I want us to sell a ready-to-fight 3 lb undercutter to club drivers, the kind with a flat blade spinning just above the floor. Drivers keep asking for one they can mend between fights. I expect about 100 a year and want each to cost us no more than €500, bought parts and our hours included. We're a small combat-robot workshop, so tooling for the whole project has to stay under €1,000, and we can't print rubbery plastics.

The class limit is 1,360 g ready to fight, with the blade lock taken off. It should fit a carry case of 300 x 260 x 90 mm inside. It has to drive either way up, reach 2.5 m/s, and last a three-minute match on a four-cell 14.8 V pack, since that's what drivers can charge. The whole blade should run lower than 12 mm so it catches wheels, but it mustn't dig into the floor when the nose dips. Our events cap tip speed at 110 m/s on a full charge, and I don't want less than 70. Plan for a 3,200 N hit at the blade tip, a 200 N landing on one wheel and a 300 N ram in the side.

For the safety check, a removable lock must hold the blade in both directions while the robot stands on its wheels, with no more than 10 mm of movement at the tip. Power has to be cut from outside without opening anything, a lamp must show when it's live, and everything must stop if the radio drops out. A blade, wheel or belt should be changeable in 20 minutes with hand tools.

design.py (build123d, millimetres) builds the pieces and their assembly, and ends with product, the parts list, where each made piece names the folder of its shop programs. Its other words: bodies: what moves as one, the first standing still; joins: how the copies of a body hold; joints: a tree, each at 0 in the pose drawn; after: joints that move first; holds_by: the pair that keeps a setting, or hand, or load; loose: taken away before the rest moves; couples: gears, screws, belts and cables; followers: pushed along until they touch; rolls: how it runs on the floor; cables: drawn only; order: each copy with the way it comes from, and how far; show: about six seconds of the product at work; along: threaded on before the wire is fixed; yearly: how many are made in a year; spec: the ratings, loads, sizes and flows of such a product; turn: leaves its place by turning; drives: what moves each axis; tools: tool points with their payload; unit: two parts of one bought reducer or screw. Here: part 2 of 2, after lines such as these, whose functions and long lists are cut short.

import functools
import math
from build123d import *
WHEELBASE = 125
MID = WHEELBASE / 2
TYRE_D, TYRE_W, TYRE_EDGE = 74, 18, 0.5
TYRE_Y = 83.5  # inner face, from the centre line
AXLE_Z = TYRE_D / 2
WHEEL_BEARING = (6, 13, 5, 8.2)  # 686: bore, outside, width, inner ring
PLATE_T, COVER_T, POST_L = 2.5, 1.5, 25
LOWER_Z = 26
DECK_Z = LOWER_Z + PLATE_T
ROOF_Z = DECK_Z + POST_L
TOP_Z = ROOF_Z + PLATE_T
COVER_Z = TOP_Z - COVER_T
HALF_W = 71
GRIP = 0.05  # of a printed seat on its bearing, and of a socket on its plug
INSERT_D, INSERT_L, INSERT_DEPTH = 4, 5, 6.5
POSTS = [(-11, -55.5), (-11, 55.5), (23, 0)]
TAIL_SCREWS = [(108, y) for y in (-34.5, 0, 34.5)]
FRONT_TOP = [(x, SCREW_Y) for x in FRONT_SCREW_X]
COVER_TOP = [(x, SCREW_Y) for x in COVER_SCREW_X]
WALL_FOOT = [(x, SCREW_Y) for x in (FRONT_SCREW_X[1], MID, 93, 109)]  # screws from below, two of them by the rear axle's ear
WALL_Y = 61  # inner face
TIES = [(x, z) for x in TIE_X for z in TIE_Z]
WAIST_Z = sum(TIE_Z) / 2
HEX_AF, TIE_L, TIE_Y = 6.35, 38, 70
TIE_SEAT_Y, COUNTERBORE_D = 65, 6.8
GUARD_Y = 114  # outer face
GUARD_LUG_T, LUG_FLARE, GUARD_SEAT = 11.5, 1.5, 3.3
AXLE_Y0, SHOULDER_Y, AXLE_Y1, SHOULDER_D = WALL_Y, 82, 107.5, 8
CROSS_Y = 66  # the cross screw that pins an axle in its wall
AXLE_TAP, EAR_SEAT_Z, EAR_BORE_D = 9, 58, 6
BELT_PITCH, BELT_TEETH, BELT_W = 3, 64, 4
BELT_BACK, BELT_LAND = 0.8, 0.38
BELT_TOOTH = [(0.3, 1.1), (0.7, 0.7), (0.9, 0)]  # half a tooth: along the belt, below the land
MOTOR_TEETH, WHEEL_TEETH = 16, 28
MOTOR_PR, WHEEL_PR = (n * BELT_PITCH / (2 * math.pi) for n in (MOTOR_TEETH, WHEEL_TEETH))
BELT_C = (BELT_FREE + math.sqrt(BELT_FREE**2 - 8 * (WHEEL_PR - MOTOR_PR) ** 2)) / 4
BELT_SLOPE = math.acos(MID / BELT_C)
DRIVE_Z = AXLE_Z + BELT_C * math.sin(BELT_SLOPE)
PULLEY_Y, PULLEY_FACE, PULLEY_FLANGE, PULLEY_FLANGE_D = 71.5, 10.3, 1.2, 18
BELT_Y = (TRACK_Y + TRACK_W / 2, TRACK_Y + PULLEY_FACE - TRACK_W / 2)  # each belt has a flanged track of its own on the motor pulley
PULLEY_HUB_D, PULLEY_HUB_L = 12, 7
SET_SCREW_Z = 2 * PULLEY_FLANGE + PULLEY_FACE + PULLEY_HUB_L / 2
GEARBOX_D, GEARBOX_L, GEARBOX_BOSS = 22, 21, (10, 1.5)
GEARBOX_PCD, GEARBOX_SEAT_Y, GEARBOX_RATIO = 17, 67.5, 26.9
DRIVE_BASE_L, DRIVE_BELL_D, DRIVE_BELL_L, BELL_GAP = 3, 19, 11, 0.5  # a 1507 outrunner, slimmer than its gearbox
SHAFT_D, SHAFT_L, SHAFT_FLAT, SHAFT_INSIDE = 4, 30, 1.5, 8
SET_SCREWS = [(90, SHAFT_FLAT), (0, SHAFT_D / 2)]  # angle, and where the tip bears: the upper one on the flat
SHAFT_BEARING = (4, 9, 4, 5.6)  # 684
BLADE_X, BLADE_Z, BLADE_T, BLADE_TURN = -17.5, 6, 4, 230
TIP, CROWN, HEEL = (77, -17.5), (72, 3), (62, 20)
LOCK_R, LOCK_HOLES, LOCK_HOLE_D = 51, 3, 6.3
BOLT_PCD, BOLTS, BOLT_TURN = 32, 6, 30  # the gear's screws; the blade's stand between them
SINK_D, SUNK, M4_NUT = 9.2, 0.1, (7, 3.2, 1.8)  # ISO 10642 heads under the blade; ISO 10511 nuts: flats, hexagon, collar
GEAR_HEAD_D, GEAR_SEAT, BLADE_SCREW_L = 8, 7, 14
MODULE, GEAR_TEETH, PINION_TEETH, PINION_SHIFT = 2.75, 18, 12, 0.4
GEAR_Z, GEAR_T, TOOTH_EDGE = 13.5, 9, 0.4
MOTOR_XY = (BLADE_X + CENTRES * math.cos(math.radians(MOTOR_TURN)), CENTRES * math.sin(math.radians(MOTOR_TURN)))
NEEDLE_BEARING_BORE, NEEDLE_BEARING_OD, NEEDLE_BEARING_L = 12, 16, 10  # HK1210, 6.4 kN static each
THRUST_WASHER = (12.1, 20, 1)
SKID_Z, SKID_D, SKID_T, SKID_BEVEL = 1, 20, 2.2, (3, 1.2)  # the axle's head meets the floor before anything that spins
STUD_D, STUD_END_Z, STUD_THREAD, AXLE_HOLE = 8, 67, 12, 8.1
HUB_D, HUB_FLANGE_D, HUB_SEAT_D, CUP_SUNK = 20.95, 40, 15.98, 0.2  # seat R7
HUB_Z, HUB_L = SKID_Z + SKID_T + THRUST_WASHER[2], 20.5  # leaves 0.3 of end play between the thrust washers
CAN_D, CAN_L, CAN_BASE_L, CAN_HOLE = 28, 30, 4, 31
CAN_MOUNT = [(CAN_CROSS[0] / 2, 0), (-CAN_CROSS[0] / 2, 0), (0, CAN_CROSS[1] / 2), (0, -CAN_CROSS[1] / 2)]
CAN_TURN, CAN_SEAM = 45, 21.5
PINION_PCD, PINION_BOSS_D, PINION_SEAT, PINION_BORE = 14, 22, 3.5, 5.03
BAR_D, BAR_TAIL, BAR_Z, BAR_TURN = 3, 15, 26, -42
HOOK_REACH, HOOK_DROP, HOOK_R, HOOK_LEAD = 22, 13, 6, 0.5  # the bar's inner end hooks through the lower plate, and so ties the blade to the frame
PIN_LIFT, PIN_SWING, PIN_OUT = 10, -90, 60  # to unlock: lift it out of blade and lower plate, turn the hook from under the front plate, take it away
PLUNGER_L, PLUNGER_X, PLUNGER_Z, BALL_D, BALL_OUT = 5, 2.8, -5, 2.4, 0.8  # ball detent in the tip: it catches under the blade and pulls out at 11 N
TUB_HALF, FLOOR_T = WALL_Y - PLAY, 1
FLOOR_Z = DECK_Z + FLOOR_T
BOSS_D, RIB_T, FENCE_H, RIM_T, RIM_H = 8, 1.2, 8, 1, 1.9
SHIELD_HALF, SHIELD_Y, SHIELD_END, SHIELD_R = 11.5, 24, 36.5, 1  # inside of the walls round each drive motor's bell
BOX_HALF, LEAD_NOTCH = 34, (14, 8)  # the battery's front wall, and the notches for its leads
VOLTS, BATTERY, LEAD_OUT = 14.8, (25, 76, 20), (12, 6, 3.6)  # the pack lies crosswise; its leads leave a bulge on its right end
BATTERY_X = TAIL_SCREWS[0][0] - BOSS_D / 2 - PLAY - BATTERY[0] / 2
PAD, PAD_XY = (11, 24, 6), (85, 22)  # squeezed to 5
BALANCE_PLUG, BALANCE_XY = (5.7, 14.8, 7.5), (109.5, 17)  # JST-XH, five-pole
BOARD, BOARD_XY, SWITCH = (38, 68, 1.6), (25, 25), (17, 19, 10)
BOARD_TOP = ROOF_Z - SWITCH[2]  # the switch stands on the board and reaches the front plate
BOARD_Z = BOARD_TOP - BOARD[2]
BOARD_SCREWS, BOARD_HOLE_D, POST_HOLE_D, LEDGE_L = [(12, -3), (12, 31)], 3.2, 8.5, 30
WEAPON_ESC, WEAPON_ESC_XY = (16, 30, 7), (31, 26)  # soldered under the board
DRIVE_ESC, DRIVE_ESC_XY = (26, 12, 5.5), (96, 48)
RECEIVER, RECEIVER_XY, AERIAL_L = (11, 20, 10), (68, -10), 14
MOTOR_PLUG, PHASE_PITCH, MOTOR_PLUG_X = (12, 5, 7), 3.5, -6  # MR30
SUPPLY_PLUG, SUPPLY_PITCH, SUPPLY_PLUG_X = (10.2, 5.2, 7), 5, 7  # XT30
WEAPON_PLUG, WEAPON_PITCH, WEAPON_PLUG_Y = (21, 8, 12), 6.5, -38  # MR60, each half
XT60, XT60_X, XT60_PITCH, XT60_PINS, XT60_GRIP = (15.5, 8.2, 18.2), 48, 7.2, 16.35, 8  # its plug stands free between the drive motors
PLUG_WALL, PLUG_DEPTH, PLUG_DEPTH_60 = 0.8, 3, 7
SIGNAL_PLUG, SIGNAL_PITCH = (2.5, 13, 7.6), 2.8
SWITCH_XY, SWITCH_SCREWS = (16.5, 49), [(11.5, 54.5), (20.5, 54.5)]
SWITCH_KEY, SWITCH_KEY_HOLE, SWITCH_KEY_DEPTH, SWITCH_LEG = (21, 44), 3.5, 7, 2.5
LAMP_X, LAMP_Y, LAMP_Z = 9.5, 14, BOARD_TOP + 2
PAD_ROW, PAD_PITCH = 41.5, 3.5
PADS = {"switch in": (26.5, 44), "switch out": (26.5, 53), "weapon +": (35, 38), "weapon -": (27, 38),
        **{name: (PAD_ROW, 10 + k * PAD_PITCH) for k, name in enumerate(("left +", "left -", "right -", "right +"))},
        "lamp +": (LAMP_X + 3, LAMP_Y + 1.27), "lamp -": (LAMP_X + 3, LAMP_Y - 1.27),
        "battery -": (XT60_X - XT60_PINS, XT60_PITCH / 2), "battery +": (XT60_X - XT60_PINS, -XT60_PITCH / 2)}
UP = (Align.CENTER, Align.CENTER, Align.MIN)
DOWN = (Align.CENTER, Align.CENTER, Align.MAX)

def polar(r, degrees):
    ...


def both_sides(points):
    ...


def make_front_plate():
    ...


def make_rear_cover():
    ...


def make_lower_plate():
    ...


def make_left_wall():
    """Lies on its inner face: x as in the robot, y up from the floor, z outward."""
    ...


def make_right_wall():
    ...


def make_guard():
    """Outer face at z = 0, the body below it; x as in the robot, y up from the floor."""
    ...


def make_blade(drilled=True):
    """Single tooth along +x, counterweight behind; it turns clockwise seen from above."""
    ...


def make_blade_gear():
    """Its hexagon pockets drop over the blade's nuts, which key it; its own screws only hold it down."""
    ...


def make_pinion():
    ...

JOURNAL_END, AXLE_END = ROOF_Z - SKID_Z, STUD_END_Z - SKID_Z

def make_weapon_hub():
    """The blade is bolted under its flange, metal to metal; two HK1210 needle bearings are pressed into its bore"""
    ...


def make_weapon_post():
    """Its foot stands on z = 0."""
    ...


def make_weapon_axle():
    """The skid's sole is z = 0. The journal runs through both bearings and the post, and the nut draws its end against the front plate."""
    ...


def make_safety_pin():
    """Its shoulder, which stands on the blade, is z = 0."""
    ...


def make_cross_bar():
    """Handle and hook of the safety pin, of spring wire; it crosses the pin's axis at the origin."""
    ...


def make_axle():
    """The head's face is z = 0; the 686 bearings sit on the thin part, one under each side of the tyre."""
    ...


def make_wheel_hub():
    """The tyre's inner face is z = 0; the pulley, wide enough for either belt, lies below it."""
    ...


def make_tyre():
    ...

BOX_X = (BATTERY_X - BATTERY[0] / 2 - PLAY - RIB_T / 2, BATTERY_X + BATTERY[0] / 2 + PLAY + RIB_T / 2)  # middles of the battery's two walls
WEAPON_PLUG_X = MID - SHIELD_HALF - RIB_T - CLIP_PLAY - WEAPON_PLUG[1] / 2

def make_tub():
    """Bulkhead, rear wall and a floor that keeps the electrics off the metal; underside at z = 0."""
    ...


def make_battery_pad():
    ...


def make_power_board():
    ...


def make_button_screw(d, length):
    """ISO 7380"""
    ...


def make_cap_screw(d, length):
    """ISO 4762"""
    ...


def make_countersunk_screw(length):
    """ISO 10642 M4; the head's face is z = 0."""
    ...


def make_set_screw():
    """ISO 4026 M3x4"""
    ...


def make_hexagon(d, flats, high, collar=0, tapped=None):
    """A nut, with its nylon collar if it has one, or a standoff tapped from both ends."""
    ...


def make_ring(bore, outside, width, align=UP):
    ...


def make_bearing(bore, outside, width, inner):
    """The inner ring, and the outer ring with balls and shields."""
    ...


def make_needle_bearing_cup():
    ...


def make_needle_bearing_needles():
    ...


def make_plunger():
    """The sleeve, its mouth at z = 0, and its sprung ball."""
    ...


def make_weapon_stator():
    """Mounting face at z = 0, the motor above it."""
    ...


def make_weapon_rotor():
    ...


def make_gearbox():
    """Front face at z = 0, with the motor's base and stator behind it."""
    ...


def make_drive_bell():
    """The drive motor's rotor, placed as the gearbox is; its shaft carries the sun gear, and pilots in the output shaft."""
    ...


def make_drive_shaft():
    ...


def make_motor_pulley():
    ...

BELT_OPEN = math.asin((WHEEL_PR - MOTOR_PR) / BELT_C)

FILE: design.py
BELT_RUN = BELT_C * math.cos(BELT_OPEN)
BELT_PHASE = MOTOR_PR * (BELT_OPEN - BELT_SLOPE)  # where the first tooth lies, so that it meets a groove of the motor pulley
WHEEL_PHASE = math.degrees(math.pi / 2 + BELT_OPEN - BELT_SLOPE - (BELT_PHASE - BELT_RUN) / WHEEL_PR)


def belt_point(s, h):
    """s along the pitch line, clockwise from the top of the motor pulley, and h outside it."""
    s %= BELT_TEETH * BELT_PITCH
    for start, end, r0, r1, turn, wrap in ((0, BELT_C, MOTOR_PR, WHEEL_PR, math.pi / 2 + BELT_OPEN, math.pi + 2 * BELT_OPEN),
                                           (BELT_C, 0, WHEEL_PR, MOTOR_PR, -math.pi / 2 - BELT_OPEN, math.pi - 2 * BELT_OPEN)):
        if s < BELT_RUN:
            return start + (r0 + h) * math.cos(turn) + s * math.sin(turn), (r0 + h) * math.sin(turn) - s * math.cos(turn)
        s -= BELT_RUN
        if s < r1 * wrap or not end:
            return end + (r1 + h) * math.cos(turn - s / r1), (r1 + h) * math.sin(turn - s / r1)
        s -= r1 * wrap


def make_belt():
    """In place: the motor pulley at the origin, the wheel's along +x."""
    tooth = [(-u, depth) for u, depth in BELT_TOOTH[::-1]] + BELT_TOOTH
    inside = [belt_point(BELT_PHASE + k * BELT_PITCH + u, 0.02 - BELT_LAND - depth) for k in range(BELT_TEETH) for u, depth in tooth]
    a, b = belt_point(0, BELT_BACK), belt_point(BELT_RUN, BELT_BACK)
    with BuildPart() as belt:
        with BuildSketch():
            with BuildLine():
                Line(a, b)
                ThreePointArc(b, (BELT_C + WHEEL_PR + BELT_BACK, 0), (b[0], -b[1]))
                Line((b[0], -b[1]), (a[0], -a[1]))
                ThreePointArc((a[0], -a[1]), (-MOTOR_PR - BELT_BACK, 0), a)
            make_face()
            Polygon(*inside[::-1], align=None, mode=Mode.SUBTRACT)
        extrude(amount=BELT_W / 2, both=True)
    return belt.part


def make_battery():
    with BuildPart() as pack:
        Box(*BATTERY, align=UP)
        with Locations((BATTERY[0] / 2, BATTERY[1] / 2, BATTERY[2])):
            Box(*LEAD_OUT, align=(Align.MAX, Align.MAX, Align.MIN))
        fillet(pack.edges().filter_by(Axis.Y).group_by(Axis.Z)[0], 2)
    return pack.part


def make_weapon_controller():
    """A sleeved module; its two supply pins stand up through the board from z = 0."""
    with BuildPart() as esc:
        Box(*WEAPON_ESC, align=DOWN)
        fillet(esc.edges().filter_by(Axis.Y), 1)
        with Locations([Vector(PADS[pad]) - Vector(WEAPON_ESC_XY) for pad in ("weapon +", "weapon -")]):
            Cylinder(SWITCH_LEG / 2, BOARD[2] + 1, align=UP)
    return esc.part


def make_drive_controller():
    """A sleeved speed controller with an MR30 and an XT30 socket on top."""
    with BuildPart() as esc:
        Box(*DRIVE_ESC, align=UP)
        fillet(esc.edges().filter_by(Axis.X), 1)
        for size, x in ((MOTOR_PLUG, MOTOR_PLUG_X), (SUPPLY_PLUG, SUPPLY_PLUG_X)):
            with Locations((x, 0, DRIVE_ESC[2])):
                Box(size[0] - 2 * PLUG_WALL, size[1] - 2 * PLUG_WALL, PLUG_DEPTH, align=DOWN, mode=Mode.SUBTRACT)
    return esc.part


def make_plug(size, nose):
    """Its shoulder is z = 0, its grip above it; two bevelled edges key it, and mark the minus pole of an XT30 or XT60."""
    with BuildPart() as plug:
        Box(*size, align=UP)
        chamfer(plug.edges().filter_by(Axis.Z).group_by(Axis.X)[-1], 1.2)
        if nose:
            Box(size[0] - 2 * PLUG_WALL + GRIP, size[1] - 2 * PLUG_WALL + GRIP, nose, align=DOWN)
    return plug.part


def make_socket(size):
    """Its mouth is z = 0, its body below."""
    with BuildPart() as socket:
        Box(*size, align=DOWN)
        Box(size[0] - 2 * PLUG_WALL, size[1] - 2 * PLUG_WALL, PLUG_DEPTH_60, align=DOWN, mode=Mode.SUBTRACT)
    return socket.part


def make_receiver():
    """Three servo sockets in its +y end, the aerial on top."""
    with BuildPart() as receiver:
        Box(*RECEIVER, align=UP)
        chamfer(receiver.edges().filter_by(Axis.Y), 0.5)
        with Locations([(k * SIGNAL_PITCH, RECEIVER[1] / 2, RECEIVER[2] / 2) for k in (-1, 0, 1)]):
            Box(SIGNAL_PLUG[0] - GRIP, SIGNAL_PLUG[1], SIGNAL_PLUG[2] - GRIP, mode=Mode.SUBTRACT)
        with Locations((0, 3 - RECEIVER[1] / 2, RECEIVER[2])):
            Cylinder(0.6, AERIAL_L, align=UP)
    return receiver.part


def make_signal_plug():
    with BuildPart() as plug:
        Box(*SIGNAL_PLUG)
        chamfer(plug.edges().filter_by(Axis.Y).group_by(Axis.X)[0], 0.6)  # key
    return plug.part


def on_switch(x, y):
    return x - SWITCH_XY[0], y - SWITCH_XY[1]


def make_switch_body():
    """Mounting face at z = 0, the body below, two legs on its +x side."""
    with BuildPart() as body:
        Box(*SWITCH, align=DOWN)
        fillet(body.edges().filter_by(Axis.Z), 1)
        with Locations([(*on_switch(*PADS[pad]), -SWITCH[2]) for pad in ("switch in", "switch out")]):
            Box(2 * SWITCH_LEG, SWITCH_LEG + 1, SWITCH_LEG, align=UP)
            Cylinder(SWITCH_LEG / 2, BOARD[2] + 1, align=DOWN)
        with Locations([on_switch(*p) for p in SWITCH_SCREWS]):
            Hole(1.5, SWITCH[2] - 1)
        with Locations(on_switch(*SWITCH_KEY)):
            Hole(2, SWITCH_KEY_DEPTH)
    return body.part


def make_switch_screw():
    """The M4 contact screw, run down onto its contact; its tip is z = 0."""
    with BuildPart() as screw:
        Cylinder(2, 5, align=UP)
        with BuildSketch(Plane.XY.offset(5)):
            RegularPolygon(1, 6, major_radius=False)
        extrude(amount=-2.5, mode=Mode.SUBTRACT)
    return screw.part


def make_lamp():
    """3 mm LED, its legs bent toward -y"""
    with BuildPart() as lamp:
        Cylinder(1.5, 5.16, align=UP)
        fillet(lamp.edges().sort_by(Axis.Z)[-1], 1.4)
        Cylinder(1.9, 1, align=UP)
        with Locations((-1.27, 0), (1.27, 0)):
            Box(0.5, 0.5, 3.25, align=DOWN)
            with Locations((0, 0, -3)):
                Box(0.5, 4.5, 0.5, align=(Align.CENTER, Align.MAX, Align.CENTER))
    return lamp.part


# ---- Places. On a side, x runs along the robot, y up and z outward; the right side is the left one turned half round.
LEFT = Rot(90, 0, 0)
RIGHT = Pos(WHEELBASE, 0, 0) * Rot(0, 0, 180) * LEFT
SIDES = (LEFT, RIGHT)
FLIP = Rot(180, 0, 0)
STATIONS = [(LEFT, 0), (LEFT, WHEELBASE), (RIGHT, WHEELBASE), (RIGHT, 0)]  # left front, left rear, right front, right rear
AXLES = [side * Pos(x, AXLE_Z) for side, x in STATIONS]
WHEELS = [side * Pos(x, AXLE_Z, TYRE_Y) * Rot(0, 0, WHEEL_PHASE if x else 180 - WHEEL_PHASE) for side, x in STATIONS]
WHEEL_SEATS = [axle * Pos(0, 0, y) for axle in AXLES for y in (SHOULDER_Y, TYRE_Y + TYRE_W - WHEEL_BEARING[2])]
DRIVES = [side * Pos(MID, DRIVE_Z) for side in SIDES]
BELTS = [side * Pos(MID, DRIVE_Z, BELT_Y[bool(x)]) * Rot(0, 0 if x else 180, 0) * Rot(0, 0, -math.degrees(BELT_SLOPE)) for side, x in STATIONS]
TIE_PLACES = [side * Pos(x, z) for side in SIDES for x, z in TIES]
ROTOR = Pos(BLADE_X, 0) * Rot(0, 0, BLADE_TURN)
BLADE_BOLTS, GEAR_BOLTS = ([ROTOR * Rot(0, 0, turn + k * 360 / BOLTS) * Pos(BOLT_PCD / 2, 0) for k in range(BOLTS)] for turn in (0, BOLT_TURN))
WEAPON_SEATS = [Pos(BLADE_X, 0, HUB_Z + z) for z in (CUP_SUNK, HUB_L - CUP_SUNK - NEEDLE_BEARING_L)]
CAN = Pos(*MOTOR_XY, ROOF_Z) * Rot(0, 0, CAN_TURN) * FLIP
PINION = Pos(*MOTOR_XY, GEAR_Z) * Rot(0, 0, CAN_TURN)
PIN_XY = tuple((ROTOR * Pos(*polar(LOCK_R, -360 / LOCK_HOLES))).position)[:2]
PIN = Pos(*PIN_XY, BLADE_Z + BLADE_T) * Rot(0, 0, BAR_TURN)
HOOK_XY = tuple((PIN * Pos(HOOK_REACH, 0)).position)[:2]
PLUNGER = PIN * Pos(PLUNGER_X, 0, PLUNGER_Z) * Rot(0, 90, 0)
DRIVE_ESCS = [Pos(x, y, FLOOR_Z) for x, y in both_sides([DRIVE_ESC_XY])]
BATTERY_JOINT = Plane((XT60_X, 0, BOARD_TOP + XT60[1] / 2), x_dir=(0, 1, 0), z_dir=(1, 0, 0)).location
WEAPON_JOINT = Plane((WEAPON_PLUG_X, WEAPON_PLUG_Y, FLOOR_Z + WEAPON_PLUG[0] / 2), x_dir=(0, 0, -1), z_dir=(0, 1, 0)).location
UNDER = POSTS + TAIL_SCREWS + both_sides(WALL_FOOT)

if __name__ == "__main__":
    m3x6, m3x8, m3x10, m3x12 = (make_button_screw(3, length) for length in (6, 8, 10, 12))
    m4x10, m25x10, end_screw, ear_screw = make_button_screw(4, 10), make_cap_screw(2.5, 10), make_cap_screw(3, 10), make_cap_screw(3, 25)
    blade_screw, blade_nut = make_countersunk_screw(BLADE_SCREW_L), make_hexagon(4, *M4_NUT)
    insert, washer, set_screw = make_ring(3, INSERT_D, INSERT_L, DOWN), make_ring(*THRUST_WASHER), make_set_screw()
    post, tie = make_hexagon(3, HEX_AF, POST_L, tapped=9), make_hexagon(3, HEX_AF, TIE_L, tapped=9)
    wheel_inner, wheel_outer = make_bearing(*WHEEL_BEARING)
    shaft_inner, shaft_outer = make_bearing(*SHAFT_BEARING)
    cup, needles = make_needle_bearing_cup(), make_needle_bearing_needles()
    plunger, ball = make_plunger()
    guard, axle, hub, tyre, pad = make_guard(), make_axle(), make_wheel_hub(), make_tyre(), make_battery_pad()
    gearbox, bell, shaft, pulley, belt = make_gearbox(), make_drive_bell(), make_drive_shaft(), make_motor_pulley(), make_belt()
    drive_esc, signal_plug = make_drive_controller(), make_signal_plug()
    motor_plug, supply_plug = make_plug(MOTOR_PLUG, PLUG_DEPTH), make_plug(SUPPLY_PLUG, PLUG_DEPTH)
    assembly = Compound(children=[
        Pos(0, 0, LOWER_Z) * make_lower_plate(),  # Lower plate-1
        Pos(0, 0, ROOF_Z) * make_front_plate(),  # Front plate-1
        Pos(0, 0, COVER_Z) * make_rear_cover(),  # Rear cover-1
        Pos(0, 0, DECK_Z) * make_tub(),  # Tub-1
        LEFT * Pos(0, 0, WALL_Y) * make_left_wall(),  # Left wall-1
        RIGHT * Pos(0, 0, WALL_Y) * make_right_wall(),  # Right wall-1
        *[side * Pos(0, 0, GUARD_Y) * guard for side in SIDES],  # Guard
        *[Pos(x, y, DECK_Z) * post for x, y in POSTS],  # Post
        *[at * Pos(0, 0, TIE_Y) * Rot(0, 0, 30) * tie for at in TIE_PLACES],  # Tie
        *[at * Pos(0, 0, TIE_SEAT_Y) * FLIP * m3x10 for at in TIE_PLACES],  # Inner tie screw
        *[at * Pos(0, 0, GUARD_Y - GUARD_SEAT) * m3x10 for at in TIE_PLACES],  # Outer tie screw
        *[Pos(x, y, ROOF_Z) * insert for x, y in both_sides(FRONT_TOP)],  # Front insert
        *[Pos(x, y, COVER_Z) * insert for x, y in both_sides(COVER_TOP) + TAIL_SCREWS],  # Cover insert
        *[Pos(x, y, DECK_Z) * FLIP * insert for x, y in both_sides(WALL_FOOT) + TAIL_SCREWS],  # Foot insert
        *[Pos(x, y, BOARD_Z) * insert for x, y in BOARD_SCREWS],  # Board insert
        *[Pos(x, y, TOP_Z) * m3x8 for x, y in POSTS + both_sides(FRONT_TOP)],  # Top screw
        *[Pos(x, y, TOP_Z) * m3x6 for x, y in both_sides(COVER_TOP) + TAIL_SCREWS],  # Cover screw
        *[Pos(x, y, LOWER_Z) * FLIP * m3x8 for x, y in UNDER],  # Bottom screw
        *[at * Pos(0, 0, AXLE_Y0) * axle for at in AXLES],  # Axle
        *[Pos(x, y, LOWER_Z) * FLIP * m3x12 for x, y in both_sides([(0, CROSS_Y)])],  # Front axle screw
        *[Pos(x, y, EAR_SEAT_Z) * ear_screw for x, y in both_sides([(WHEELBASE, CROSS_Y)])],  # Rear axle screw
        *[at * Pos(0, 0, GUARD_Y - GUARD_SEAT) * end_screw for at in AXLES],  # Guard screw
        *[at * hub for at in WHEELS],  # Wheel hub
        *[at * tyre for at in WHEELS],  # Tyre
        *[at * wheel_inner for at in WHEEL_SEATS],  # Wheel bearing inner ring
        *[at * wheel_outer for at in WHEEL_SEATS],  # Wheel bearing outer ring
        *[at * Pos(0, 0, WALL_Y) * gearbox for at in DRIVES],  # Drive gearmotor
        *[at * Pos(0, 0, WALL_Y) * bell for at in DRIVES],  # Drive bell
        *[at * Pos(0, 0, WALL_Y) * shaft for at in DRIVES],  # Drive shaft
        *[at * Pos(*polar(GEARBOX_PCD / 2, 45 + 90 * k), GEARBOX_SEAT_Y) * m25x10 for at in DRIVES for k in range(4)],  # Gearbox screw
        *[at * Pos(0, 0, HALF_W - SHAFT_BEARING[2]) * shaft_inner for at in DRIVES],  # Shaft bearing inner ring
        *[at * Pos(0, 0, HALF_W - SHAFT_BEARING[2]) * shaft_outer for at in DRIVES],  # Shaft bearing outer ring
        *[at * Pos(0, 0, PULLEY_Y) * pulley for at in DRIVES],  # Motor pulley
        *[at * Rot(0, 0, turn) * Pos(tip + 4, 0, PULLEY_Y + SET_SCREW_Z) * Rot(0, 90, 0) * set_screw for at in DRIVES for turn, tip in SET_SCREWS],  # Set screw
        *[at * belt for at in BELTS],  # Belt
        Pos(BLADE_X, 0, DECK_Z) * make_weapon_post(),  # Weapon post-1
        Pos(BLADE_X, 0, SKID_Z) * make_weapon_axle(),  # Weapon axle bolt-1
        Pos(BLADE_X, 0, TOP_Z) * make_hexagon(8, 13, 6.8, collar=2.4),  # Weapon axle nut-1
        *[Pos(BLADE_X, 0, z) * washer for z in (SKID_Z + SKID_T, LOWER_Z - THRUST_WASHER[2])],  # Thrust washer
        *[at * cup for at in WEAPON_SEATS],  # Weapon bearing cup
        *[at * needles for at in WEAPON_SEATS],  # Weapon bearing needles
        ROTOR * Pos(0, 0, HUB_Z) * make_weapon_hub(),  # Weapon hub-1
        ROTOR * Pos(0, 0, BLADE_Z) * make_blade(),  # Blade-1
        *[at * Pos(0, 0, BLADE_Z + SUNK) * FLIP * blade_screw for at in BLADE_BOLTS],  # Blade screw
        *[at * Pos(0, 0, GEAR_Z) * Rot(0, 0, 30) * blade_nut for at in BLADE_BOLTS],  # Blade nut
        ROTOR * Pos(0, 0, GEAR_Z) * make_blade_gear(),  # Blade gear-1
        *[at * Pos(0, 0, GEAR_Z + GEAR_SEAT) * m4x10 for at in GEAR_BOLTS],  # Gear screw
        CAN * make_weapon_stator(),  # Weapon motor stator-1
        CAN * make_weapon_rotor(),  # Weapon motor rotor-1
        *[CAN * Pos(x, y, -PLATE_T) * FLIP * m3x6 for x, y in CAN_MOUNT],  # Motor screw
        PINION * make_pinion(),  # Pinion-1
        *[PINION * Pos(*polar(PINION_PCD / 2, 90 * k), PINION_SEAT) * FLIP * m25x10 for k in range(4)],  # Pinion screw
        PIN * make_safety_pin(),  # Safety pin-1
        PIN * Pos(0, 0, BAR_Z) * make_cross_bar(),  # Cross bar-1
        PLUNGER * plunger,  # Detent sleeve-1
        PLUNGER * ball,  # Detent ball-1
        Pos(BATTERY_X, 0, FLOOR_Z) * make_battery(),  # Battery-1
        *[Pos(x, y, COVER_Z - PAD[2]) * pad for x, y in both_sides([PAD_XY])],  # Battery pad
        Pos(*BALANCE_XY, FLOOR_Z) * make_plug(BALANCE_PLUG, 0),  # Balance plug-1
        Pos(*BOARD_XY, BOARD_Z) * make_power_board(),  # Power board-1
        *[Pos(x, y, BOARD_TOP) * m3x6 for x, y in BOARD_SCREWS],  # Board screw
        BATTERY_JOINT * make_socket(XT60),  # Battery socket-1
        BATTERY_JOINT * make_plug((XT60[0], XT60[1], XT60_GRIP), PLUG_DEPTH_60),  # Battery plug-1
        Pos(*WEAPON_ESC_XY, BOARD_Z) * make_weapon_controller(),  # Weapon controller-1
        WEAPON_JOINT * make_socket(WEAPON_PLUG),  # Weapon socket-1
        WEAPON_JOINT * make_plug(WEAPON_PLUG, PLUG_DEPTH_60),  # Weapon plug-1
        *[at * drive_esc for at in DRIVE_ESCS],  # Drive controller
        *[at * Pos(MOTOR_PLUG_X, 0, DRIVE_ESC[2]) * motor_plug for at in DRIVE_ESCS],  # Motor plug
        *[at * Pos(SUPPLY_PLUG_X, 0, DRIVE_ESC[2]) * supply_plug for at in DRIVE_ESCS],  # Supply plug
        Pos(*RECEIVER_XY, FLOOR_Z) * make_receiver(),  # Receiver-1
        *[Pos(RECEIVER_XY[0] + k * SIGNAL_PITCH, RECEIVER_XY[1] + RECEIVER[1] / 2, FLOOR_Z + RECEIVER[2] / 2) * signal_plug for k in (-1, 0, 1)],  # Signal plug
        Pos(*SWITCH_XY, ROOF_Z) * make_switch_body(),  # Main switch-1
        Pos(*SWITCH_KEY, ROOF_Z - SWITCH_KEY_DEPTH) * make_switch_screw(),  # Main switch contact-1
        *[Pos(x, y, TOP_Z) * m3x10 for x, y in SWITCH_SCREWS],  # Switch screw
        Pos(LAMP_X, LAMP_Y, LAMP_Z) * Rot(0, -90, 0) * Rot(0, 0, -90) * make_lamp(),  # Power lamp-1
    ])


def named(name, *numbers):
    return [f"{name}-{n}" for n in numbers]


def first(name, count):
    return named(name, *range(1, count + 1))


def put(copies, way, travel):
    return {"put": copies, "from": way, "travel": travel}


def tapped(d, pitch, holes, z0, z1):
    return [{"male": False, "d": d, "pitch": pitch, "from": [x, y, z0], "to": [x, y, z1]} for x, y in holes]


def wire(d, colour, *corners):
    """A wire on the frame along straight runs between its corners, each bent at BEND diameters."""
    points = [Vector(c) for c in corners]
    ways = [(b - a).normalized() for a, b in zip(points, points[1:])]
    through = [(points[0], ways[0])]
    for corner, a, b in zip(points[1:], ways, ways[1:]):
        back = BEND * d * math.tan(math.radians(a.get_angle(b)) / 2)
        through += [(corner - a * back, a), (corner + b * back, b)]
    through.append((points[-1], ways[-1]))
    kept = [t for t, after in zip(through, through[1:]) if (t[0] - after[0]).length > 0.5] + through[-1:]
    return {"d": d, "finish": f"{colour} rubber", "through": [["frame", list(p), list(way)] for p, way in kept]}


ABOVE, BELOW = [0, 0, 1], [0, 0, -1]
WHEEL_NAMES = ["left front wheel", "left rear wheel", "right front wheel", "right rear wheel"]
SIDE_NAMES = ["left", "right"]
MAIN, HEAVY, MEDIUM, LIGHT, THIN, RIBBON = 3.5, 2.8, 1.6, 1.3, 0.8, 1  # silicone wire over its insulation: 14, 16, 20, 22 and 28 AWG; the flat balance lead
BEND = 3.25
SLOT_X = (MID + SHIELD_HALF + RIB_T + BOX_X[0] - RIB_T / 2) / 2  # wires reach the rear corners between the shields and the battery's wall
PHASES = ((-1, "black"), (0, "yellow"), (1, "red"))

def battery_leads():
    """They lie back along the top of the pack: two to the XT60, and the five-core balance lead to its plug."""
    y, z = BATTERY[1] / 2 - LEAD_OUT[1], FLOOR_Z + BATTERY[2] + LEAD_OUT[2] / 2
    plug_x, plug_z = XT60_X + XT60_GRIP, BATTERY_JOINT.position.Z
    wires = [wire(MAIN, colour, (x, y, z), (x, PADS[pad][1], z), (SLOT_X - 2, PADS[pad][1], z), (plug_x + 4, PADS[pad][1], plug_z), (plug_x, PADS[pad][1], plug_z))
             for pad, colour, x in (("battery -", "black", BATTERY_X + 3), ("battery +", "red", BATTERY_X + 7))]
    return wires + [wire(RIBBON, "white", (BATTERY_X + 11, y, z), (BATTERY_X + 11, BALANCE_XY[1], z), (*BALANCE_XY, z), (*BALANCE_XY, FLOOR_Z + BALANCE_PLUG[2]))]


def weapon_leads():
    """The motor's leads loop round to the MR60's inner end and the controller's to its outer end: slack to lift it out of its clip."""
    wires, x, inner, outer, lane = [], WEAPON_PLUG_X, -12, HEAVY / 2 - TUB_HALF, WEAPON_PLUG_X - 2 * BEND * HEAVY - 1
    for (k, colour), drop in zip(PHASES, (7, 3, 0)):
        y, z, base_z = MOTOR_XY[1] + k * PHASE_PITCH, WEAPON_JOINT.position.Z + k * WEAPON_PITCH, ROOF_Z - CAN_BASE_L / 2
        base_x, turn = MOTOR_XY[0] + math.sqrt((CAN_D / 2 - 0.2) ** 2 - (k * PHASE_PITCH) ** 2), lane + (1 - k) * (HEAVY + 0.4)
        wires.append(wire(HEAVY, colour, (base_x, y, base_z), (turn, y, base_z), (turn, inner, base_z - drop), (x, inner, z), (x, WEAPON_PLUG_Y + WEAPON_PLUG[2], z)))
        end_x, end_y, end_z = WEAPON_ESC_XY[0] + 1 - k * PHASE_PITCH, WEAPON_ESC_XY[1] - WEAPON_ESC[1] / 2, BOARD_Z - WEAPON_ESC[2] + 2
        wires.append(wire(HEAVY, colour, (end_x, end_y, end_z), (end_x, inner, end_z), (lane, MOTOR_XY[1], z), (lane, outer, z), (x, outer, z), (x, WEAPON_PLUG_Y - WEAPON_PLUG[2], z)))
    return wires


def drive_leads(side, name):
    """Phases from the gearmotor, and the supply from under the board, stacked over the controller's two plugs."""
    wires, y, top = [], side * DRIVE_ESC_XY[1], FLOOR_Z + DRIVE_ESC[2] + MOTOR_PLUG[2]
    base_y, level = side * (WALL_Y - GEARBOX_L - DRIVE_BASE_L / 2), lambda k: top + BEND * LIGHT + 0.1 + 1.7 * k
    for k, colour in PHASES:
        x, z = DRIVE_ESC_XY[0] + MOTOR_PLUG_X + k * PHASE_PITCH, level(k + 1)
        base_x = MID + math.sqrt((DRIVE_BELL_D / 2) ** 2 - (z - DRIVE_Z) ** 2)
        wires.append(wire(LIGHT, colour, (base_x, base_y, z), (SLOT_X - 1, base_y, z), (SLOT_X + 3, y, z), (x, y, z), (x, y, top)))
    for k, (pole, colour) in enumerate((("+", "red"), ("-", "black"))):
        x, z, pad_y, low = DRIVE_ESC_XY[0] + SUPPLY_PLUG_X + (k - 0.5) * SUPPLY_PITCH, level(k + 3), PADS[f"{name} {pole}"][1], BOARD_Z - BEND * MEDIUM
        wires.append(wire(MEDIUM, colour, (x, y, top), (x, y, z), (SLOT_X, y, z), (SLOT_X, side * BOX_HALF, z), (SLOT_X, pad_y, z - 10), (MID, pad_y, low), (PAD_ROW, pad_y, low), (PAD_ROW, pad_y, BOARD_Z)))
    return wires


def signal_leads():
    """From the receiver to the left drive, with three cores, and to the right drive and the weapon, with signal and ground only."""
    x, y, z = RECEIVER_XY[0], RECEIVER_XY[1] + (RECEIVER[1] + SIGNAL_PLUG[1]) / 2, FLOOR_Z + RECEIVER[2] / 2
    esc_x, esc_y, low = DRIVE_ESC_XY[0] - DRIVE_ESC[0] / 2, DRIVE_ESC_XY[1], FLOOR_Z + 2
    weapon = (WEAPON_ESC_XY[0] + 5, WEAPON_ESC_XY[1] - 10)
    return [wire(THIN, "white", (x + SIGNAL_PITCH, y, z), (x + SIGNAL_PITCH, y + 3, z), (SLOT_X, y + 3, z), (SLOT_X, -esc_y, low), (esc_x, -esc_y, low)),
            wire(THIN, "white", (x, y, z), (x, y + 6, z), (SLOT_X, SHIELD_Y - 4, z), (SLOT_X, esc_y, low), (esc_x, esc_y, low)),
            wire(THIN, "white", (x - SIGNAL_PITCH, y, z), (x - SIGNAL_PITCH, weapon[1], low), (*weapon, low), (*weapon, BOARD_Z - WEAPON_ESC[2]))]


def wheel_steps(n, out, inward):
    """One wheel, which slides onto its axle and into its belt."""
    return [{"group": WHEEL_NAMES[n - 1], "steps": [
        {"put": [f"Wheel hub-{n}"]}, put([f"Tyre-{n}"], out, 20),
        put([f"Wheel bearing inner ring-{2 * n - 1}", f"Wheel bearing outer ring-{2 * n - 1}"], inward, 20),
        put([f"Wheel bearing inner ring-{2 * n}", f"Wheel bearing outer ring-{2 * n}"], out, 10)]},
        {"put": [f"Belt-{n}"], "in_place": "wound"}, put([f"@{WHEEL_NAMES[n - 1]}"], out, 45)]


def side_steps(k):
    """One whole side, built on its wall and then slid onto the tub; k is 0 on the left and 1 on the right."""
    out, inward = [0, 2 * k - 1, 0], [0, 1 - 2 * k, 0]
    two, four = (2 * k + 1, 2 * k + 2), range(4 * k + 1, 4 * k + 5)
    inner, outer = two[::-1] if k else two  # the belt next to the wall goes on first: the front one on the left, the rear one on the right
    return [{"group": f"{SIDE_NAMES[k]} side", "steps": [
        {"put": [f"{SIDE_NAMES[k].title()} wall-1"]},
        put(named("Front insert", *two) + named("Cover insert", *two), ABOVE, 20),
        put(named("Foot insert", *four), BELOW, 20),
        put([f"Shaft bearing inner ring-{k + 1}", f"Shaft bearing outer ring-{k + 1}"], out, 10),
        put(named("Tie", *four), out, 10), put(named("Inner tie screw", *four), inward, 20),
        put([f"{piece}-{k + 1}" for piece in ("Drive gearmotor", "Drive bell", "Drive shaft")], inward, 40), put(named("Gearbox screw", *four), out, 50),
        put([f"Motor pulley-{k + 1}"], out, 45), put([f"Set screw-{two[0]}"], ABOVE, 25), put([f"Set screw-{two[1]}"], [1 - 2 * k, 0, 0], 8),
        put(named("Axle", *two), inward, 50), put([f"Rear axle screw-{k + 1}"], ABOVE, 40),
        *wheel_steps(inner, out, inward), *wheel_steps(outer, out, inward),
        put([f"Guard-{k + 1}"], out, 15), put(named("Outer tie screw", *four) + named("Guard screw", *two), out, 20)]},
        put([f"@{SIDE_NAMES[k]} side"], out, 55)]


def made(folder, material, finish, **more):
    return {"folder": folder, "material": material, "finish": finish, **more}


def bought(name, material, finish, grams, **more):
    return {"bought": name, "material": material, "finish": finish, "grams": grams, **more}


def black(size):
    return {"bought": size, "finish": "blackened steel"}


def standoff(length, grams):
    return bought(f"hexagon standoff M3 x {length}, female-female, 6.35 across flats, aluminium", "aluminium 6061", "aluminium", grams,
                  threads=tapped(3, 0.5, [(0, 0)], 0, 9) + tapped(3, 0.5, [(0, 0)], length, length - 9))


LIME, PURPLE = "#c3dc28 plastic", "#5a2ea0 plastic"
OUTRUNNER = "brushless outrunner motor 2830, 1000 KV, 14.8 V, 330 W, 22 A"
GEARMOTOR = f"brushless motor 1507, 2700 KV, with planetary gearbox 22 mm, {GEARBOX_RATIO}:1, 14.8 V, 1500 rpm, 0.28 N m at 4 A, shaft {SHAFT_D} x {SHAFT_L}"
MAIN_SWITCH = "screw-operated main power switch 60 A, with solder legs"
HK1210, BALL_PLUNGER = "drawn cup needle bearing HK1210, 12 x 16 x 10", f"press-fit ball plunger {BAR_D} x {PLUNGER_L}, stainless, 7 to 12 N"
TOOTH = list((ROTOR * Pos(*TIP, BLADE_Z + BLADE_T / 2)).position)
UNLOCKED = {"safety pin.slide": PIN_OUT, "safety pin.turn": PIN_SWING}
WEAPON_RATIO, BELT_RATIO = GEAR_TEETH / PINION_TEETH, WHEEL_TEETH / MOTOR_TEETH

product = {
    "name": "Undercutter combat robot",
    "yearly": 100,
    "pieces": {
        "Lower plate": made("lower_plate", "aluminium 7075-T6", "aluminium"),
        "Front plate": made("front_plate", "aluminium 7075-T6", "aluminium"),
        "Rear cover": made("rear_cover", "aluminium 7075-T6", "aluminium"),
        # Tub, walls and guards are printed in TPU or nylon on such robots; there is no TPU printer, so they are solid nylon
        "Tub": made("tub", "PA12", LIME),
        "Left wall": made("left_wall", "PA12", LIME),
        "Right wall": made("right_wall", "PA12", LIME),
        "Guard": made("guard", "PA12", PURPLE),
        "Axle": made("axle", "aluminium 7075-T6", "aluminium"),
        "Wheel hub": made("wheel_hub", "PA12", "black plastic"),
        "Tyre": made("tyre", "rubber NR", "black rubber"),  # 50 Shore A, pressed on its own, then stretched over the hub's lip and glued
        "Weapon post": made("weapon_post", "aluminium 6061-T6", "black anodised"),
        "Weapon axle bolt": made("weapon_axle", "case-hardening steel 16MnCr5", "blackened steel",
                                 threads=[{"male": True, "d": STUD_D, "pitch": 1.25, "from": [0, 0, AXLE_END - STUD_THREAD], "to": [0, 0, AXLE_END]}]),
        "Weapon hub": made("weapon_hub", "aluminium 7075-T6", "black anodised"),
        "Blade": made("blade", "wear steel 450 HB", "#4a4a48 paint"),
        "Blade gear": made("blade_gear", "PA12", LIME),
        "Pinion": made("pinion", "PA12", LIME),
        "Safety pin": made("safety_pin", "stainless steel 303", "stainless steel"),
        "Cross bar": made("cross_bar", "stainless spring steel 301", "stainless steel"),
        "Battery pad": made("battery_pad", "foam", "black foam"),
        "Power board": made("power_board", "FR4", "green"),
        "Post": standoff(POST_L, 2), "Tie": standoff(TIE_L, 3.2),
        "Inner tie screw": black("ISO7380 M3x10"), "Outer tie screw": black("ISO7380 M3x10"),
        "Top screw": black("ISO7380 M3x8"), "Bottom screw": black("ISO7380 M3x8"), "Front axle screw": black("ISO7380 M3x12"),
        "Cover screw": black("ISO7380 M3x6"), "Board screw": black("ISO7380 M3x6"), "Switch screw": black("ISO7380 M3x10"),
        "Motor screw": {"bought": "ISO7380 M3x6", "finish": "stainless steel"}, "Guard screw": {"bought": "ISO4762 M3x10", "finish": "stainless steel"},
        "Rear axle screw": black("ISO4762 M3x25"), "Gearbox screw": black("ISO4762 M2.5x10"), "Pinion screw": black("ISO4762 M2.5x10"),
        "Set screw": black("ISO4026 M3x4"), "Blade screw": black(f"ISO10642 M4x{BLADE_SCREW_L}"), "Blade nut": black("ISO10511 M4"), "Gear screw": black("ISO7380 M4x10"),
        "Weapon axle nut": {"bought": "ISO7040 M8", "finish": "zinc steel"},
        **{f"{place} insert": {"bought": "INSERT M3x5"} for place in ("Front", "Cover", "Foot", "Board")},
        **{f"{place} bearing {ring} ring": {"bought": f"BEARING {size}"} for place, size in (("Wheel", 686), ("Shaft", 684)) for ring in ("inner", "outer")},
        "Weapon bearing cup": bought(HK1210, "case-hardened sheet steel", "bright steel", 2.53),
        "Weapon bearing needles": bought(HK1210, "bearing steel 100Cr6 needles in a steel cage", "bright steel", 2.07),
        "Thrust washer": bought("oil-soaked thrust washer 12 x 20 x 1", "sintered bronze", "bronze", 1.4),
        "Detent sleeve": bought(BALL_PLUNGER, "stainless steel 303", "stainless steel", 0.15), "Detent ball": bought(BALL_PLUNGER, "hardened steel", "hardened steel", 0.06),
        "Weapon motor stator": bought(OUTRUNNER, "aluminium, copper and steel", "black anodised", 30, threads=tapped(3, 0.5, CAN_MOUNT, 0, CAN_BASE_L)),
        "Weapon motor rotor": bought(OUTRUNNER, "aluminium and steel", "black anodised", 27,
                                     threads=tapped(2.5, 0.45, [polar(PINION_PCD / 2, 90 * k) for k in range(4)], CAN_L, CAN_L - 4.5)),
        "Drive gearmotor": bought(GEARMOTOR, "steel and aluminium", "steel", 33, threads=tapped(2.5, 0.45, [polar(GEARBOX_PCD / 2, 45 + 90 * k) for k in range(4)], 0, -4.5)),
        "Drive bell": bought(GEARMOTOR, "aluminium and steel", "black anodised", 6),
        "Drive shaft": bought(GEARMOTOR, "steel C45", "steel", 3.6),
        "Motor pulley": bought("timing pulley HTD 3M, 16 teeth, two tracks for 4 mm belts, bore 4", "aluminium 6061", "aluminium", 6.9,
                               threads=[{"male": False, "d": 3, "pitch": 0.5, "from": [*polar(SHAFT_D / 2, turn), SET_SCREW_Z], "to": [*polar(PULLEY_HUB_D / 2, turn), SET_SCREW_Z]}
                                        for turn, _ in SET_SCREWS]),
        "Belt": bought("timing belt round-tooth 3 mm, 4 wide, endless, 192 long, 64 teeth", "rubber", "black rubber", 1.7, flexible=True),
        "Battery": bought("lithium polymer battery pack 4S 14.8 V 750 mAh 75C, with balance lead", "lithium polymer in foil", "#2a3f8f plastic", 84),
        "Balance plug": bought("JST-XH plug, five-pole", "PA6 and brass", "white plastic", 0.5),
        "Battery socket": bought("XT60PW board socket 60 A", "PA6 and brass", "yellow plastic", 3.9),
        "Battery plug": bought("XT60 plug 60 A", "PA6 and brass", "yellow plastic", 3.5),
        "Weapon controller": bought("brushless speed controller 45 A, 14.8 V, with adjustable current limit, braking, low-voltage cut-off and solder pins", "FR4 in shrink sleeve", "red plastic", 12),
        "Weapon socket": bought("MR60 three-pole cable socket 60 A", "PA6 and brass", "yellow plastic", 3.3),
        "Weapon plug": bought("MR60 three-pole plug 60 A", "PA6 and brass", "yellow plastic", 3.3),
        "Drive controller": bought("reversible brushless speed controller 20 A, 14.8 V, with adjustable current limit, low-voltage cut-off, 5 V regulator, MR30 and XT30 sockets", "FR4 in shrink sleeve", "blue plastic", 7),
        "Motor plug": bought("MR30 three-pole plug 30 A", "PA6 and brass", "yellow plastic", 1.3),
        "Supply plug": bought("XT30U plug 30 A", "PA6 and brass", "yellow plastic", 1.2),
        "Receiver": bought("radio receiver 2.4 GHz, 3 channels, 5 V, with failsafe", "FR4 in a plastic case", "dark grey plastic", 4),
        "Signal plug": bought("servo plug, three-pole, 2.54 mm", "PA6 and brass", "black plastic", 0.3),
        "Main switch": bought(MAIN_SWITCH, "PA6 and copper", "white plastic", 6, threads=tapped(3, 0.5, [on_switch(*p) for p in SWITCH_SCREWS], 0, 1 - SWITCH[2])
                              + tapped(4, 0.7, [on_switch(*SWITCH_KEY)], 0, -SWITCH_KEY_DEPTH)),
        "Main switch contact": bought(MAIN_SWITCH, "copper", "copper", 0.5, threads=[{"male": True, "d": 4, "pitch": 0.7, "from": [0, 0, 5], "to": [0, 0, 0]}]),
        "Power lamp": bought("right-angle LED 3 mm, red", "epoxy", "red plastic", 0.1),
    },
    "bodies": {
        "frame": ["Lower plate-1"],
        "blade": ["Blade-1", "Weapon hub-1", "Blade gear-1", *first("Blade screw", BOLTS), *first("Blade nut", BOLTS), *first("Gear screw", BOLTS),
                  *first("Weapon bearing cup", 2), *first("Weapon bearing needles", 2)],
        "weapon rotor": ["Weapon motor rotor-1", "Pinion-1", *first("Pinion screw", 4)],
        **{name: [f"Wheel hub-{n}", f"Tyre-{n}", *named("Wheel bearing outer ring", 2 * n - 1, 2 * n)] for n, name in enumerate(WHEEL_NAMES, 1)},
        **{f"{side} drive shaft": [f"{piece}-{n}" for piece in ("Drive shaft", "Motor pulley", "Shaft bearing inner ring")] + named("Set screw", 2 * n - 1, 2 * n)
           for n, side in enumerate(SIDE_NAMES, 1)},
        **{f"{side} drive bell": [f"Drive bell-{n}"] for n, side in enumerate(SIDE_NAMES, 1)},
        "safety pin": ["Safety pin-1", "Cross bar-1", "Detent sleeve-1"],
        "detent": ["Detent ball-1"],
        "switch contact": ["Main switch contact-1"],
    },
    # Every screw in a metal thread is set with threadlocker
    "joins": [
        *[[c, "Left wall-1", "press"] for c in first("Front insert", 2) + first("Cover insert", 2) + first("Foot insert", 4) + ["Shaft bearing outer ring-1"]],
        *[[c, "Right wall-1", "press"] for c in named("Front insert", 3, 4) + named("Cover insert", 3, 4) + named("Foot insert", 5, 6, 7, 8) + ["Shaft bearing outer ring-2"]],
        *[[c, "Tub-1", "press"] for c in named("Cover insert", 5, 6, 7) + named("Foot insert", 9, 10, 11) + first("Board insert", 2)],
        # Drive controllers and receiver stick on foam tape, which is not drawn
        *[[c, "Tub-1", "glue"] for c in [*first("Drive controller", 2), "Receiver-1"]],
        *[[f"Tyre-{n}", f"Wheel hub-{n}", "glue"] for n in range(1, 5)],
        *[[f"Wheel bearing outer ring-{n}", f"Wheel hub-{(n + 1) // 2}", "press"] for n in range(1, 9)],
        *[[cup, "Weapon hub-1", "press"] for cup in first("Weapon bearing cup", 2)],
        ["Cross bar-1", "Safety pin-1", "glue"],  # high-strength retaining compound with activator, cured in a jig that holds the hook parallel to the pin
        ["Detent sleeve-1", "Safety pin-1", "press"],
        *[[pad, "Rear cover-1", "glue"] for pad in first("Battery pad", 2)],
        *[[c, "Power board-1", "solder"] for c in ("Battery socket-1", "Main switch-1", "Weapon controller-1", "Power lamp-1")],
        # Plugs hold by their sprung contacts and pull out by hand
        *[[f"{plug}-{n}", f"Drive controller-{n}", "press"] for plug in ("Motor plug", "Supply plug") for n in (1, 2)],
        *[[plug, "Receiver-1", "press"] for plug in first("Signal plug", 3)],
        ["Battery plug-1", "Battery socket-1", "press"], ["Weapon plug-1", "Weapon socket-1", "press"],
        ["Balance plug-1", "Tub-1", "press"], ["Weapon socket-1", "Tub-1", "snap"],
    ],
    "joints": [
        {"name": "blade", "type": "hinge", "on": "frame", "moves": "blade", "at": [BLADE_X, 0, BLADE_Z], "axis": ABOVE, "after": UNLOCKED},
        {"name": "weapon rotor", "type": "hinge", "on": "frame", "moves": "weapon rotor", "at": [*MOTOR_XY, ROOF_Z], "axis": ABOVE},
        *[{"name": name, "type": "hinge", "on": "frame", "moves": name, "at": list((at * Pos(0, 0, TYRE_W / 2)).position), "axis": [0, -1, 0]} for name, at in zip(WHEEL_NAMES, WHEELS)],
        *[{"name": f"{side} drive {part}", "type": "hinge", "on": "frame", "moves": f"{side} drive {part}", "at": [MID, way * y, DRIVE_Z], "axis": [0, -1, 0]}
          for side, way in zip(SIDE_NAMES, (-1, 1)) for part, y in (("shaft", WALL_Y), ("bell", WALL_Y - GEARBOX_L))],
        # The weapon lock: its tip stands in the blade and its hook in the lower plate, so the blade turns only once it is out
        {"name": "safety pin", "type": "turn-slide", "on": "frame", "moves": "safety pin", "at": [*PIN_XY, BLADE_Z], "axis": ABOVE, "loose": True,
         "range": {"slide": [0, PIN_OUT], "turn": [PIN_SWING, 0]}, "after": {"safety pin.slide": PIN_LIFT, "safety pin.turn": PIN_SWING}, "holds_by": ["Detent ball-1", "Blade-1"]},
        {"name": "detent", "type": "slide", "on": "safety pin", "moves": "detent", "at": list(PLUNGER.position), "axis": [*polar(-1, BAR_TURN), 0], "range": [0, BALL_OUT]},
        {"name": "main switch", "type": "screw", "on": "frame", "moves": "switch contact", "at": [*SWITCH_KEY, ROOF_Z], "axis": ABOVE, "pitch": 0.7, "range": [0, 720]},
    ],
    "couples": [
        {"follows": "weapon rotor", "drive": "blade", "ratio": -WEAPON_RATIO, "between": ["Pinion-1", "Blade gear-1"]},
        *[{"follows": f"{side} drive shaft", "drive": f"{side} front wheel", "ratio": BELT_RATIO, "between": [f"Motor pulley-{n}", f"Wheel hub-{2 * n - 1}"], "belt": f"Belt-{2 * n - 1}"}
          for n, side in enumerate(SIDE_NAMES, 1)],
        *[{"follows": f"{side} rear wheel", "drive": f"{side} drive shaft", "ratio": 1 / BELT_RATIO, "between": [f"Wheel hub-{2 * n}", f"Motor pulley-{n}"], "belt": f"Belt-{2 * n}"}
          for n, side in enumerate(SIDE_NAMES, 1)],
        *[{"follows": f"{side} drive bell", "drive": f"{side} drive shaft", "ratio": GEARBOX_RATIO, "between": [f"Drive bell-{n}", f"Drive shaft-{n}"], "unit": True}
          for n, side in enumerate(SIDE_NAMES, 1)],
    ],
    "followers": [{"joint": "detent", "between": ["Detent ball-1", "Blade-1"], "toward": -1}],
    "drives": [
        # 9.55 mN m/A at 22 A and 33 A, times 1.5; 14,800 rpm at the motor
        {"joint": "blade", "by": ["Weapon motor stator-1", "Weapon motor rotor-1"], "rated": 0.3, "peak": 0.45, "speed": 59000},
        # 0.28 N m at 4 A and 0.7 N m at 10 A, times 1.75, for both wheels of a side
        *[{"joint": f"{side} front wheel", "by": [f"Drive gearmotor-{n}", f"Drive shaft-{n}"], "rated": 0.45, "peak": 1.1, "speed": 5100} for n, side in enumerate(SIDE_NAMES, 1)],
    ],
    "tools": [{"on": "Blade-1", "at": TOOTH, "payload_kg": 0}],
    "rolls": {"along": [-1, 0, 0], "wheels": [[name, f"Tyre-{n}"] for n, name in enumerate(WHEEL_NAMES, 1)]},
    # 14.8 V rail, 30 A at rated load and 53 A with all three drives at their peak:
    #   battery (56 A) on 14 AWG -> XT60 (60 A) -> power board: fuse (60 A), then the main switch (60 A), which cuts every drive
    #   weapon controller (45 A) under the board -> 16 AWG -> MR60 (60 A) -> weapon motor, 22 A, 33 A peak; it brakes the blade electrically
    #   20 AWG -> XT30 -> left and right drive controllers (20 A) -> MR30 -> gearmotors, 4 A each, 10 A peak
    #   the controllers' current limits are set to these peaks, 33 A and 10 A, which hold with the blade or a wheel blocked
    #   power lamp through its resistor, 6 mA
    #   the pack has no protection chip: the fuse guards it against a short, each controller's cut-off against deep discharge; it is balance-charged outside
    #   a match takes 6.3 of its 8.9 usable Wh: fifteen spin-ups 1.3, keeping the blade at speed 2.3, driving 2.7
    # 5 V rail: the left drive controller's regulator (1 A) -> its signal lead -> receiver, 50 mA; the middle pole of the other two signal plugs is empty
    # Signals: one lead from the receiver to each controller; the failsafe zeroes all three. The motors are sensorless.
    "cables": [*battery_leads(), *weapon_leads(), *drive_leads(-1, "left"), *drive_leads(1, "right"), *signal_leads()],
    "order": [
        {"put": ["Lower plate-1"]},
        {"group": "tub", "steps": [
            {"put": ["Tub-1"]}, put(named("Cover insert", 5, 6, 7) + first("Board insert", 2), ABOVE, 30), put(named("Foot insert", 9, 10, 11), BELOW, 10),
            {"group": "board", "steps": [
                {"put": ["Power board-1"]}, put(["Battery socket-1", "Power lamp-1"], ABOVE, 10), put(["Main switch-1", "Main switch contact-1"], ABOVE, 10),
                put(["Weapon controller-1"], BELOW, 10)]},
            put(["@board"], ABOVE, 30), put(first("Board screw", 2), ABOVE, 30),
            put([*first("Drive controller", 2), "Receiver-1"], ABOVE, 30), put(first("Supply plug", 2), ABOVE, 30),
            *[{"put": [plug], "path": [[0, 8, 0], [0, 0, 30]]} for plug in first("Signal plug", 3)]]},
        put(["@tub"], ABOVE, 10), put(first("Post", 3), ABOVE, 35), put(first("Bottom screw", 6), BELOW, 15),
        *side_steps(0), *side_steps(1), put(named("Bottom screw", *range(7, 15)) + first("Front axle screw", 2), BELOW, 25),
        put(["Weapon post-1", *first("Motor plug", 2)], ABOVE, 45),
        {"group": "front plate", "steps": [
            {"put": ["Front plate-1"]}, put(["Weapon motor stator-1", "Weapon motor rotor-1"], BELOW, 10), put(first("Motor screw", 4), ABOVE, 10)]},
        put(["@front plate"], ABOVE, 60),
        {"group": "weapon", "steps": [
            {"put": ["Weapon axle bolt-1"]}, put(["Thrust washer-1"], ABOVE, 70),
            {"group": "blade", "steps": [
                {"put": ["Weapon hub-1"]}, put(["Weapon bearing cup-1", "Weapon bearing needles-1"], BELOW, 15), put(["Weapon bearing cup-2", "Weapon bearing needles-2"], ABOVE, 15),
                put(["Blade-1"], BELOW, 10), put(first("Blade screw", BOLTS), BELOW, 20), put(first("Blade nut", BOLTS), ABOVE, 15),
                put(["Blade gear-1"], ABOVE, 15), put(first("Gear screw", BOLTS), ABOVE, 20)]},
            put(["@blade"], ABOVE, 70), put(["Thrust washer-2"], ABOVE, 50)]},
        # The axle's stud centres the front plate over the post before the plate is screwed down
        put(["@weapon"], BELOW, 70), put(["Weapon axle nut-1"], ABOVE, 20), put(first("Top screw", 7) + first("Switch screw", 2), ABOVE, 25),
        # The MR60's halves are pushed together above the deck, on the slack of their leads, and go down into their clip as one
        {"group": "weapon plugs", "steps": [{"put": ["Weapon socket-1"]}, put(["Weapon plug-1"], [0, 1, 0], 8)]}, put(["@weapon plugs"], ABOVE, 27),
        put(["Pinion-1"], BELOW, 25), put(first("Pinion screw", 4), BELOW, 30),
        {"group": "safety pin", "steps": [
            {"put": ["Safety pin-1"]}, put(["Cross bar-1"], [*polar(1, BAR_TURN), 0], 25), put(["Detent sleeve-1", "Detent ball-1"], [*polar(1, BAR_TURN), 0], 10)]},
        {"put": ["@safety pin"], "path": [[0, 0, PIN_LIFT], [*polar(-10, BAR_TURN), 0], [0, 0, 65]]},
        put(["Battery-1", "Balance plug-1"], ABOVE, 45), {"put": ["Battery plug-1"], "path": [[8, 0, 0], [0, 0, 40]]},
        {"group": "cover", "steps": [{"put": ["Rear cover-1"]}, put(first("Battery pad", 2), BELOW, 5)]},
        put(["@cover"], ABOVE, 25), put(first("Cover screw", 7), ABOVE, 25),
    ],
    "show": [
        {"move": {"safety pin.slide": PIN_LIFT}, "seconds": 0.3},
        {"move": {"safety pin.turn": PIN_SWING}, "seconds": 0.3},
        {"move": {"safety pin.slide": PIN_OUT}, "seconds": 0.5},
        {"move": {"blade": -720}, "seconds": 1.2},
        {"move": {"blade": -2520, "roll": 300}, "seconds": 2, "steady": True},
        {"move": {"blade": -4320, "roll": 0}, "seconds": 2, "steady": True},
    ],
    # The mass is the limit of the 3 lb class, which such robots are built up to, and the loads are estimates.
    "spec": {"grams": 1360, "volts": VOLTS, "run_hours": 0.05, "size": [None, 2 * GUARD_Y, TYRE_D],
             "loads": [{"on": "Blade-1", "newtons": 3200, "way": [*polar(1, BLADE_TURN + 90), 0], "at": TOOTH},  # a hit: the tooth ploughs through plastic armour and throws both robots apart
                       *[{"on": f"Tyre-{n}", "newtons": 200, "way": ABOVE, "at": [x, -TYRE_Y - TYRE_W / 2, 0]} for n, x in ((1, 0), (2, WHEELBASE))],  # landing on one wheel
                       {"on": "Guard-1", "newtons": 300, "way": [0, 1, 0], "at": [MID, -GUARD_Y, WAIST_Z]}]},  # a ram in the side
}
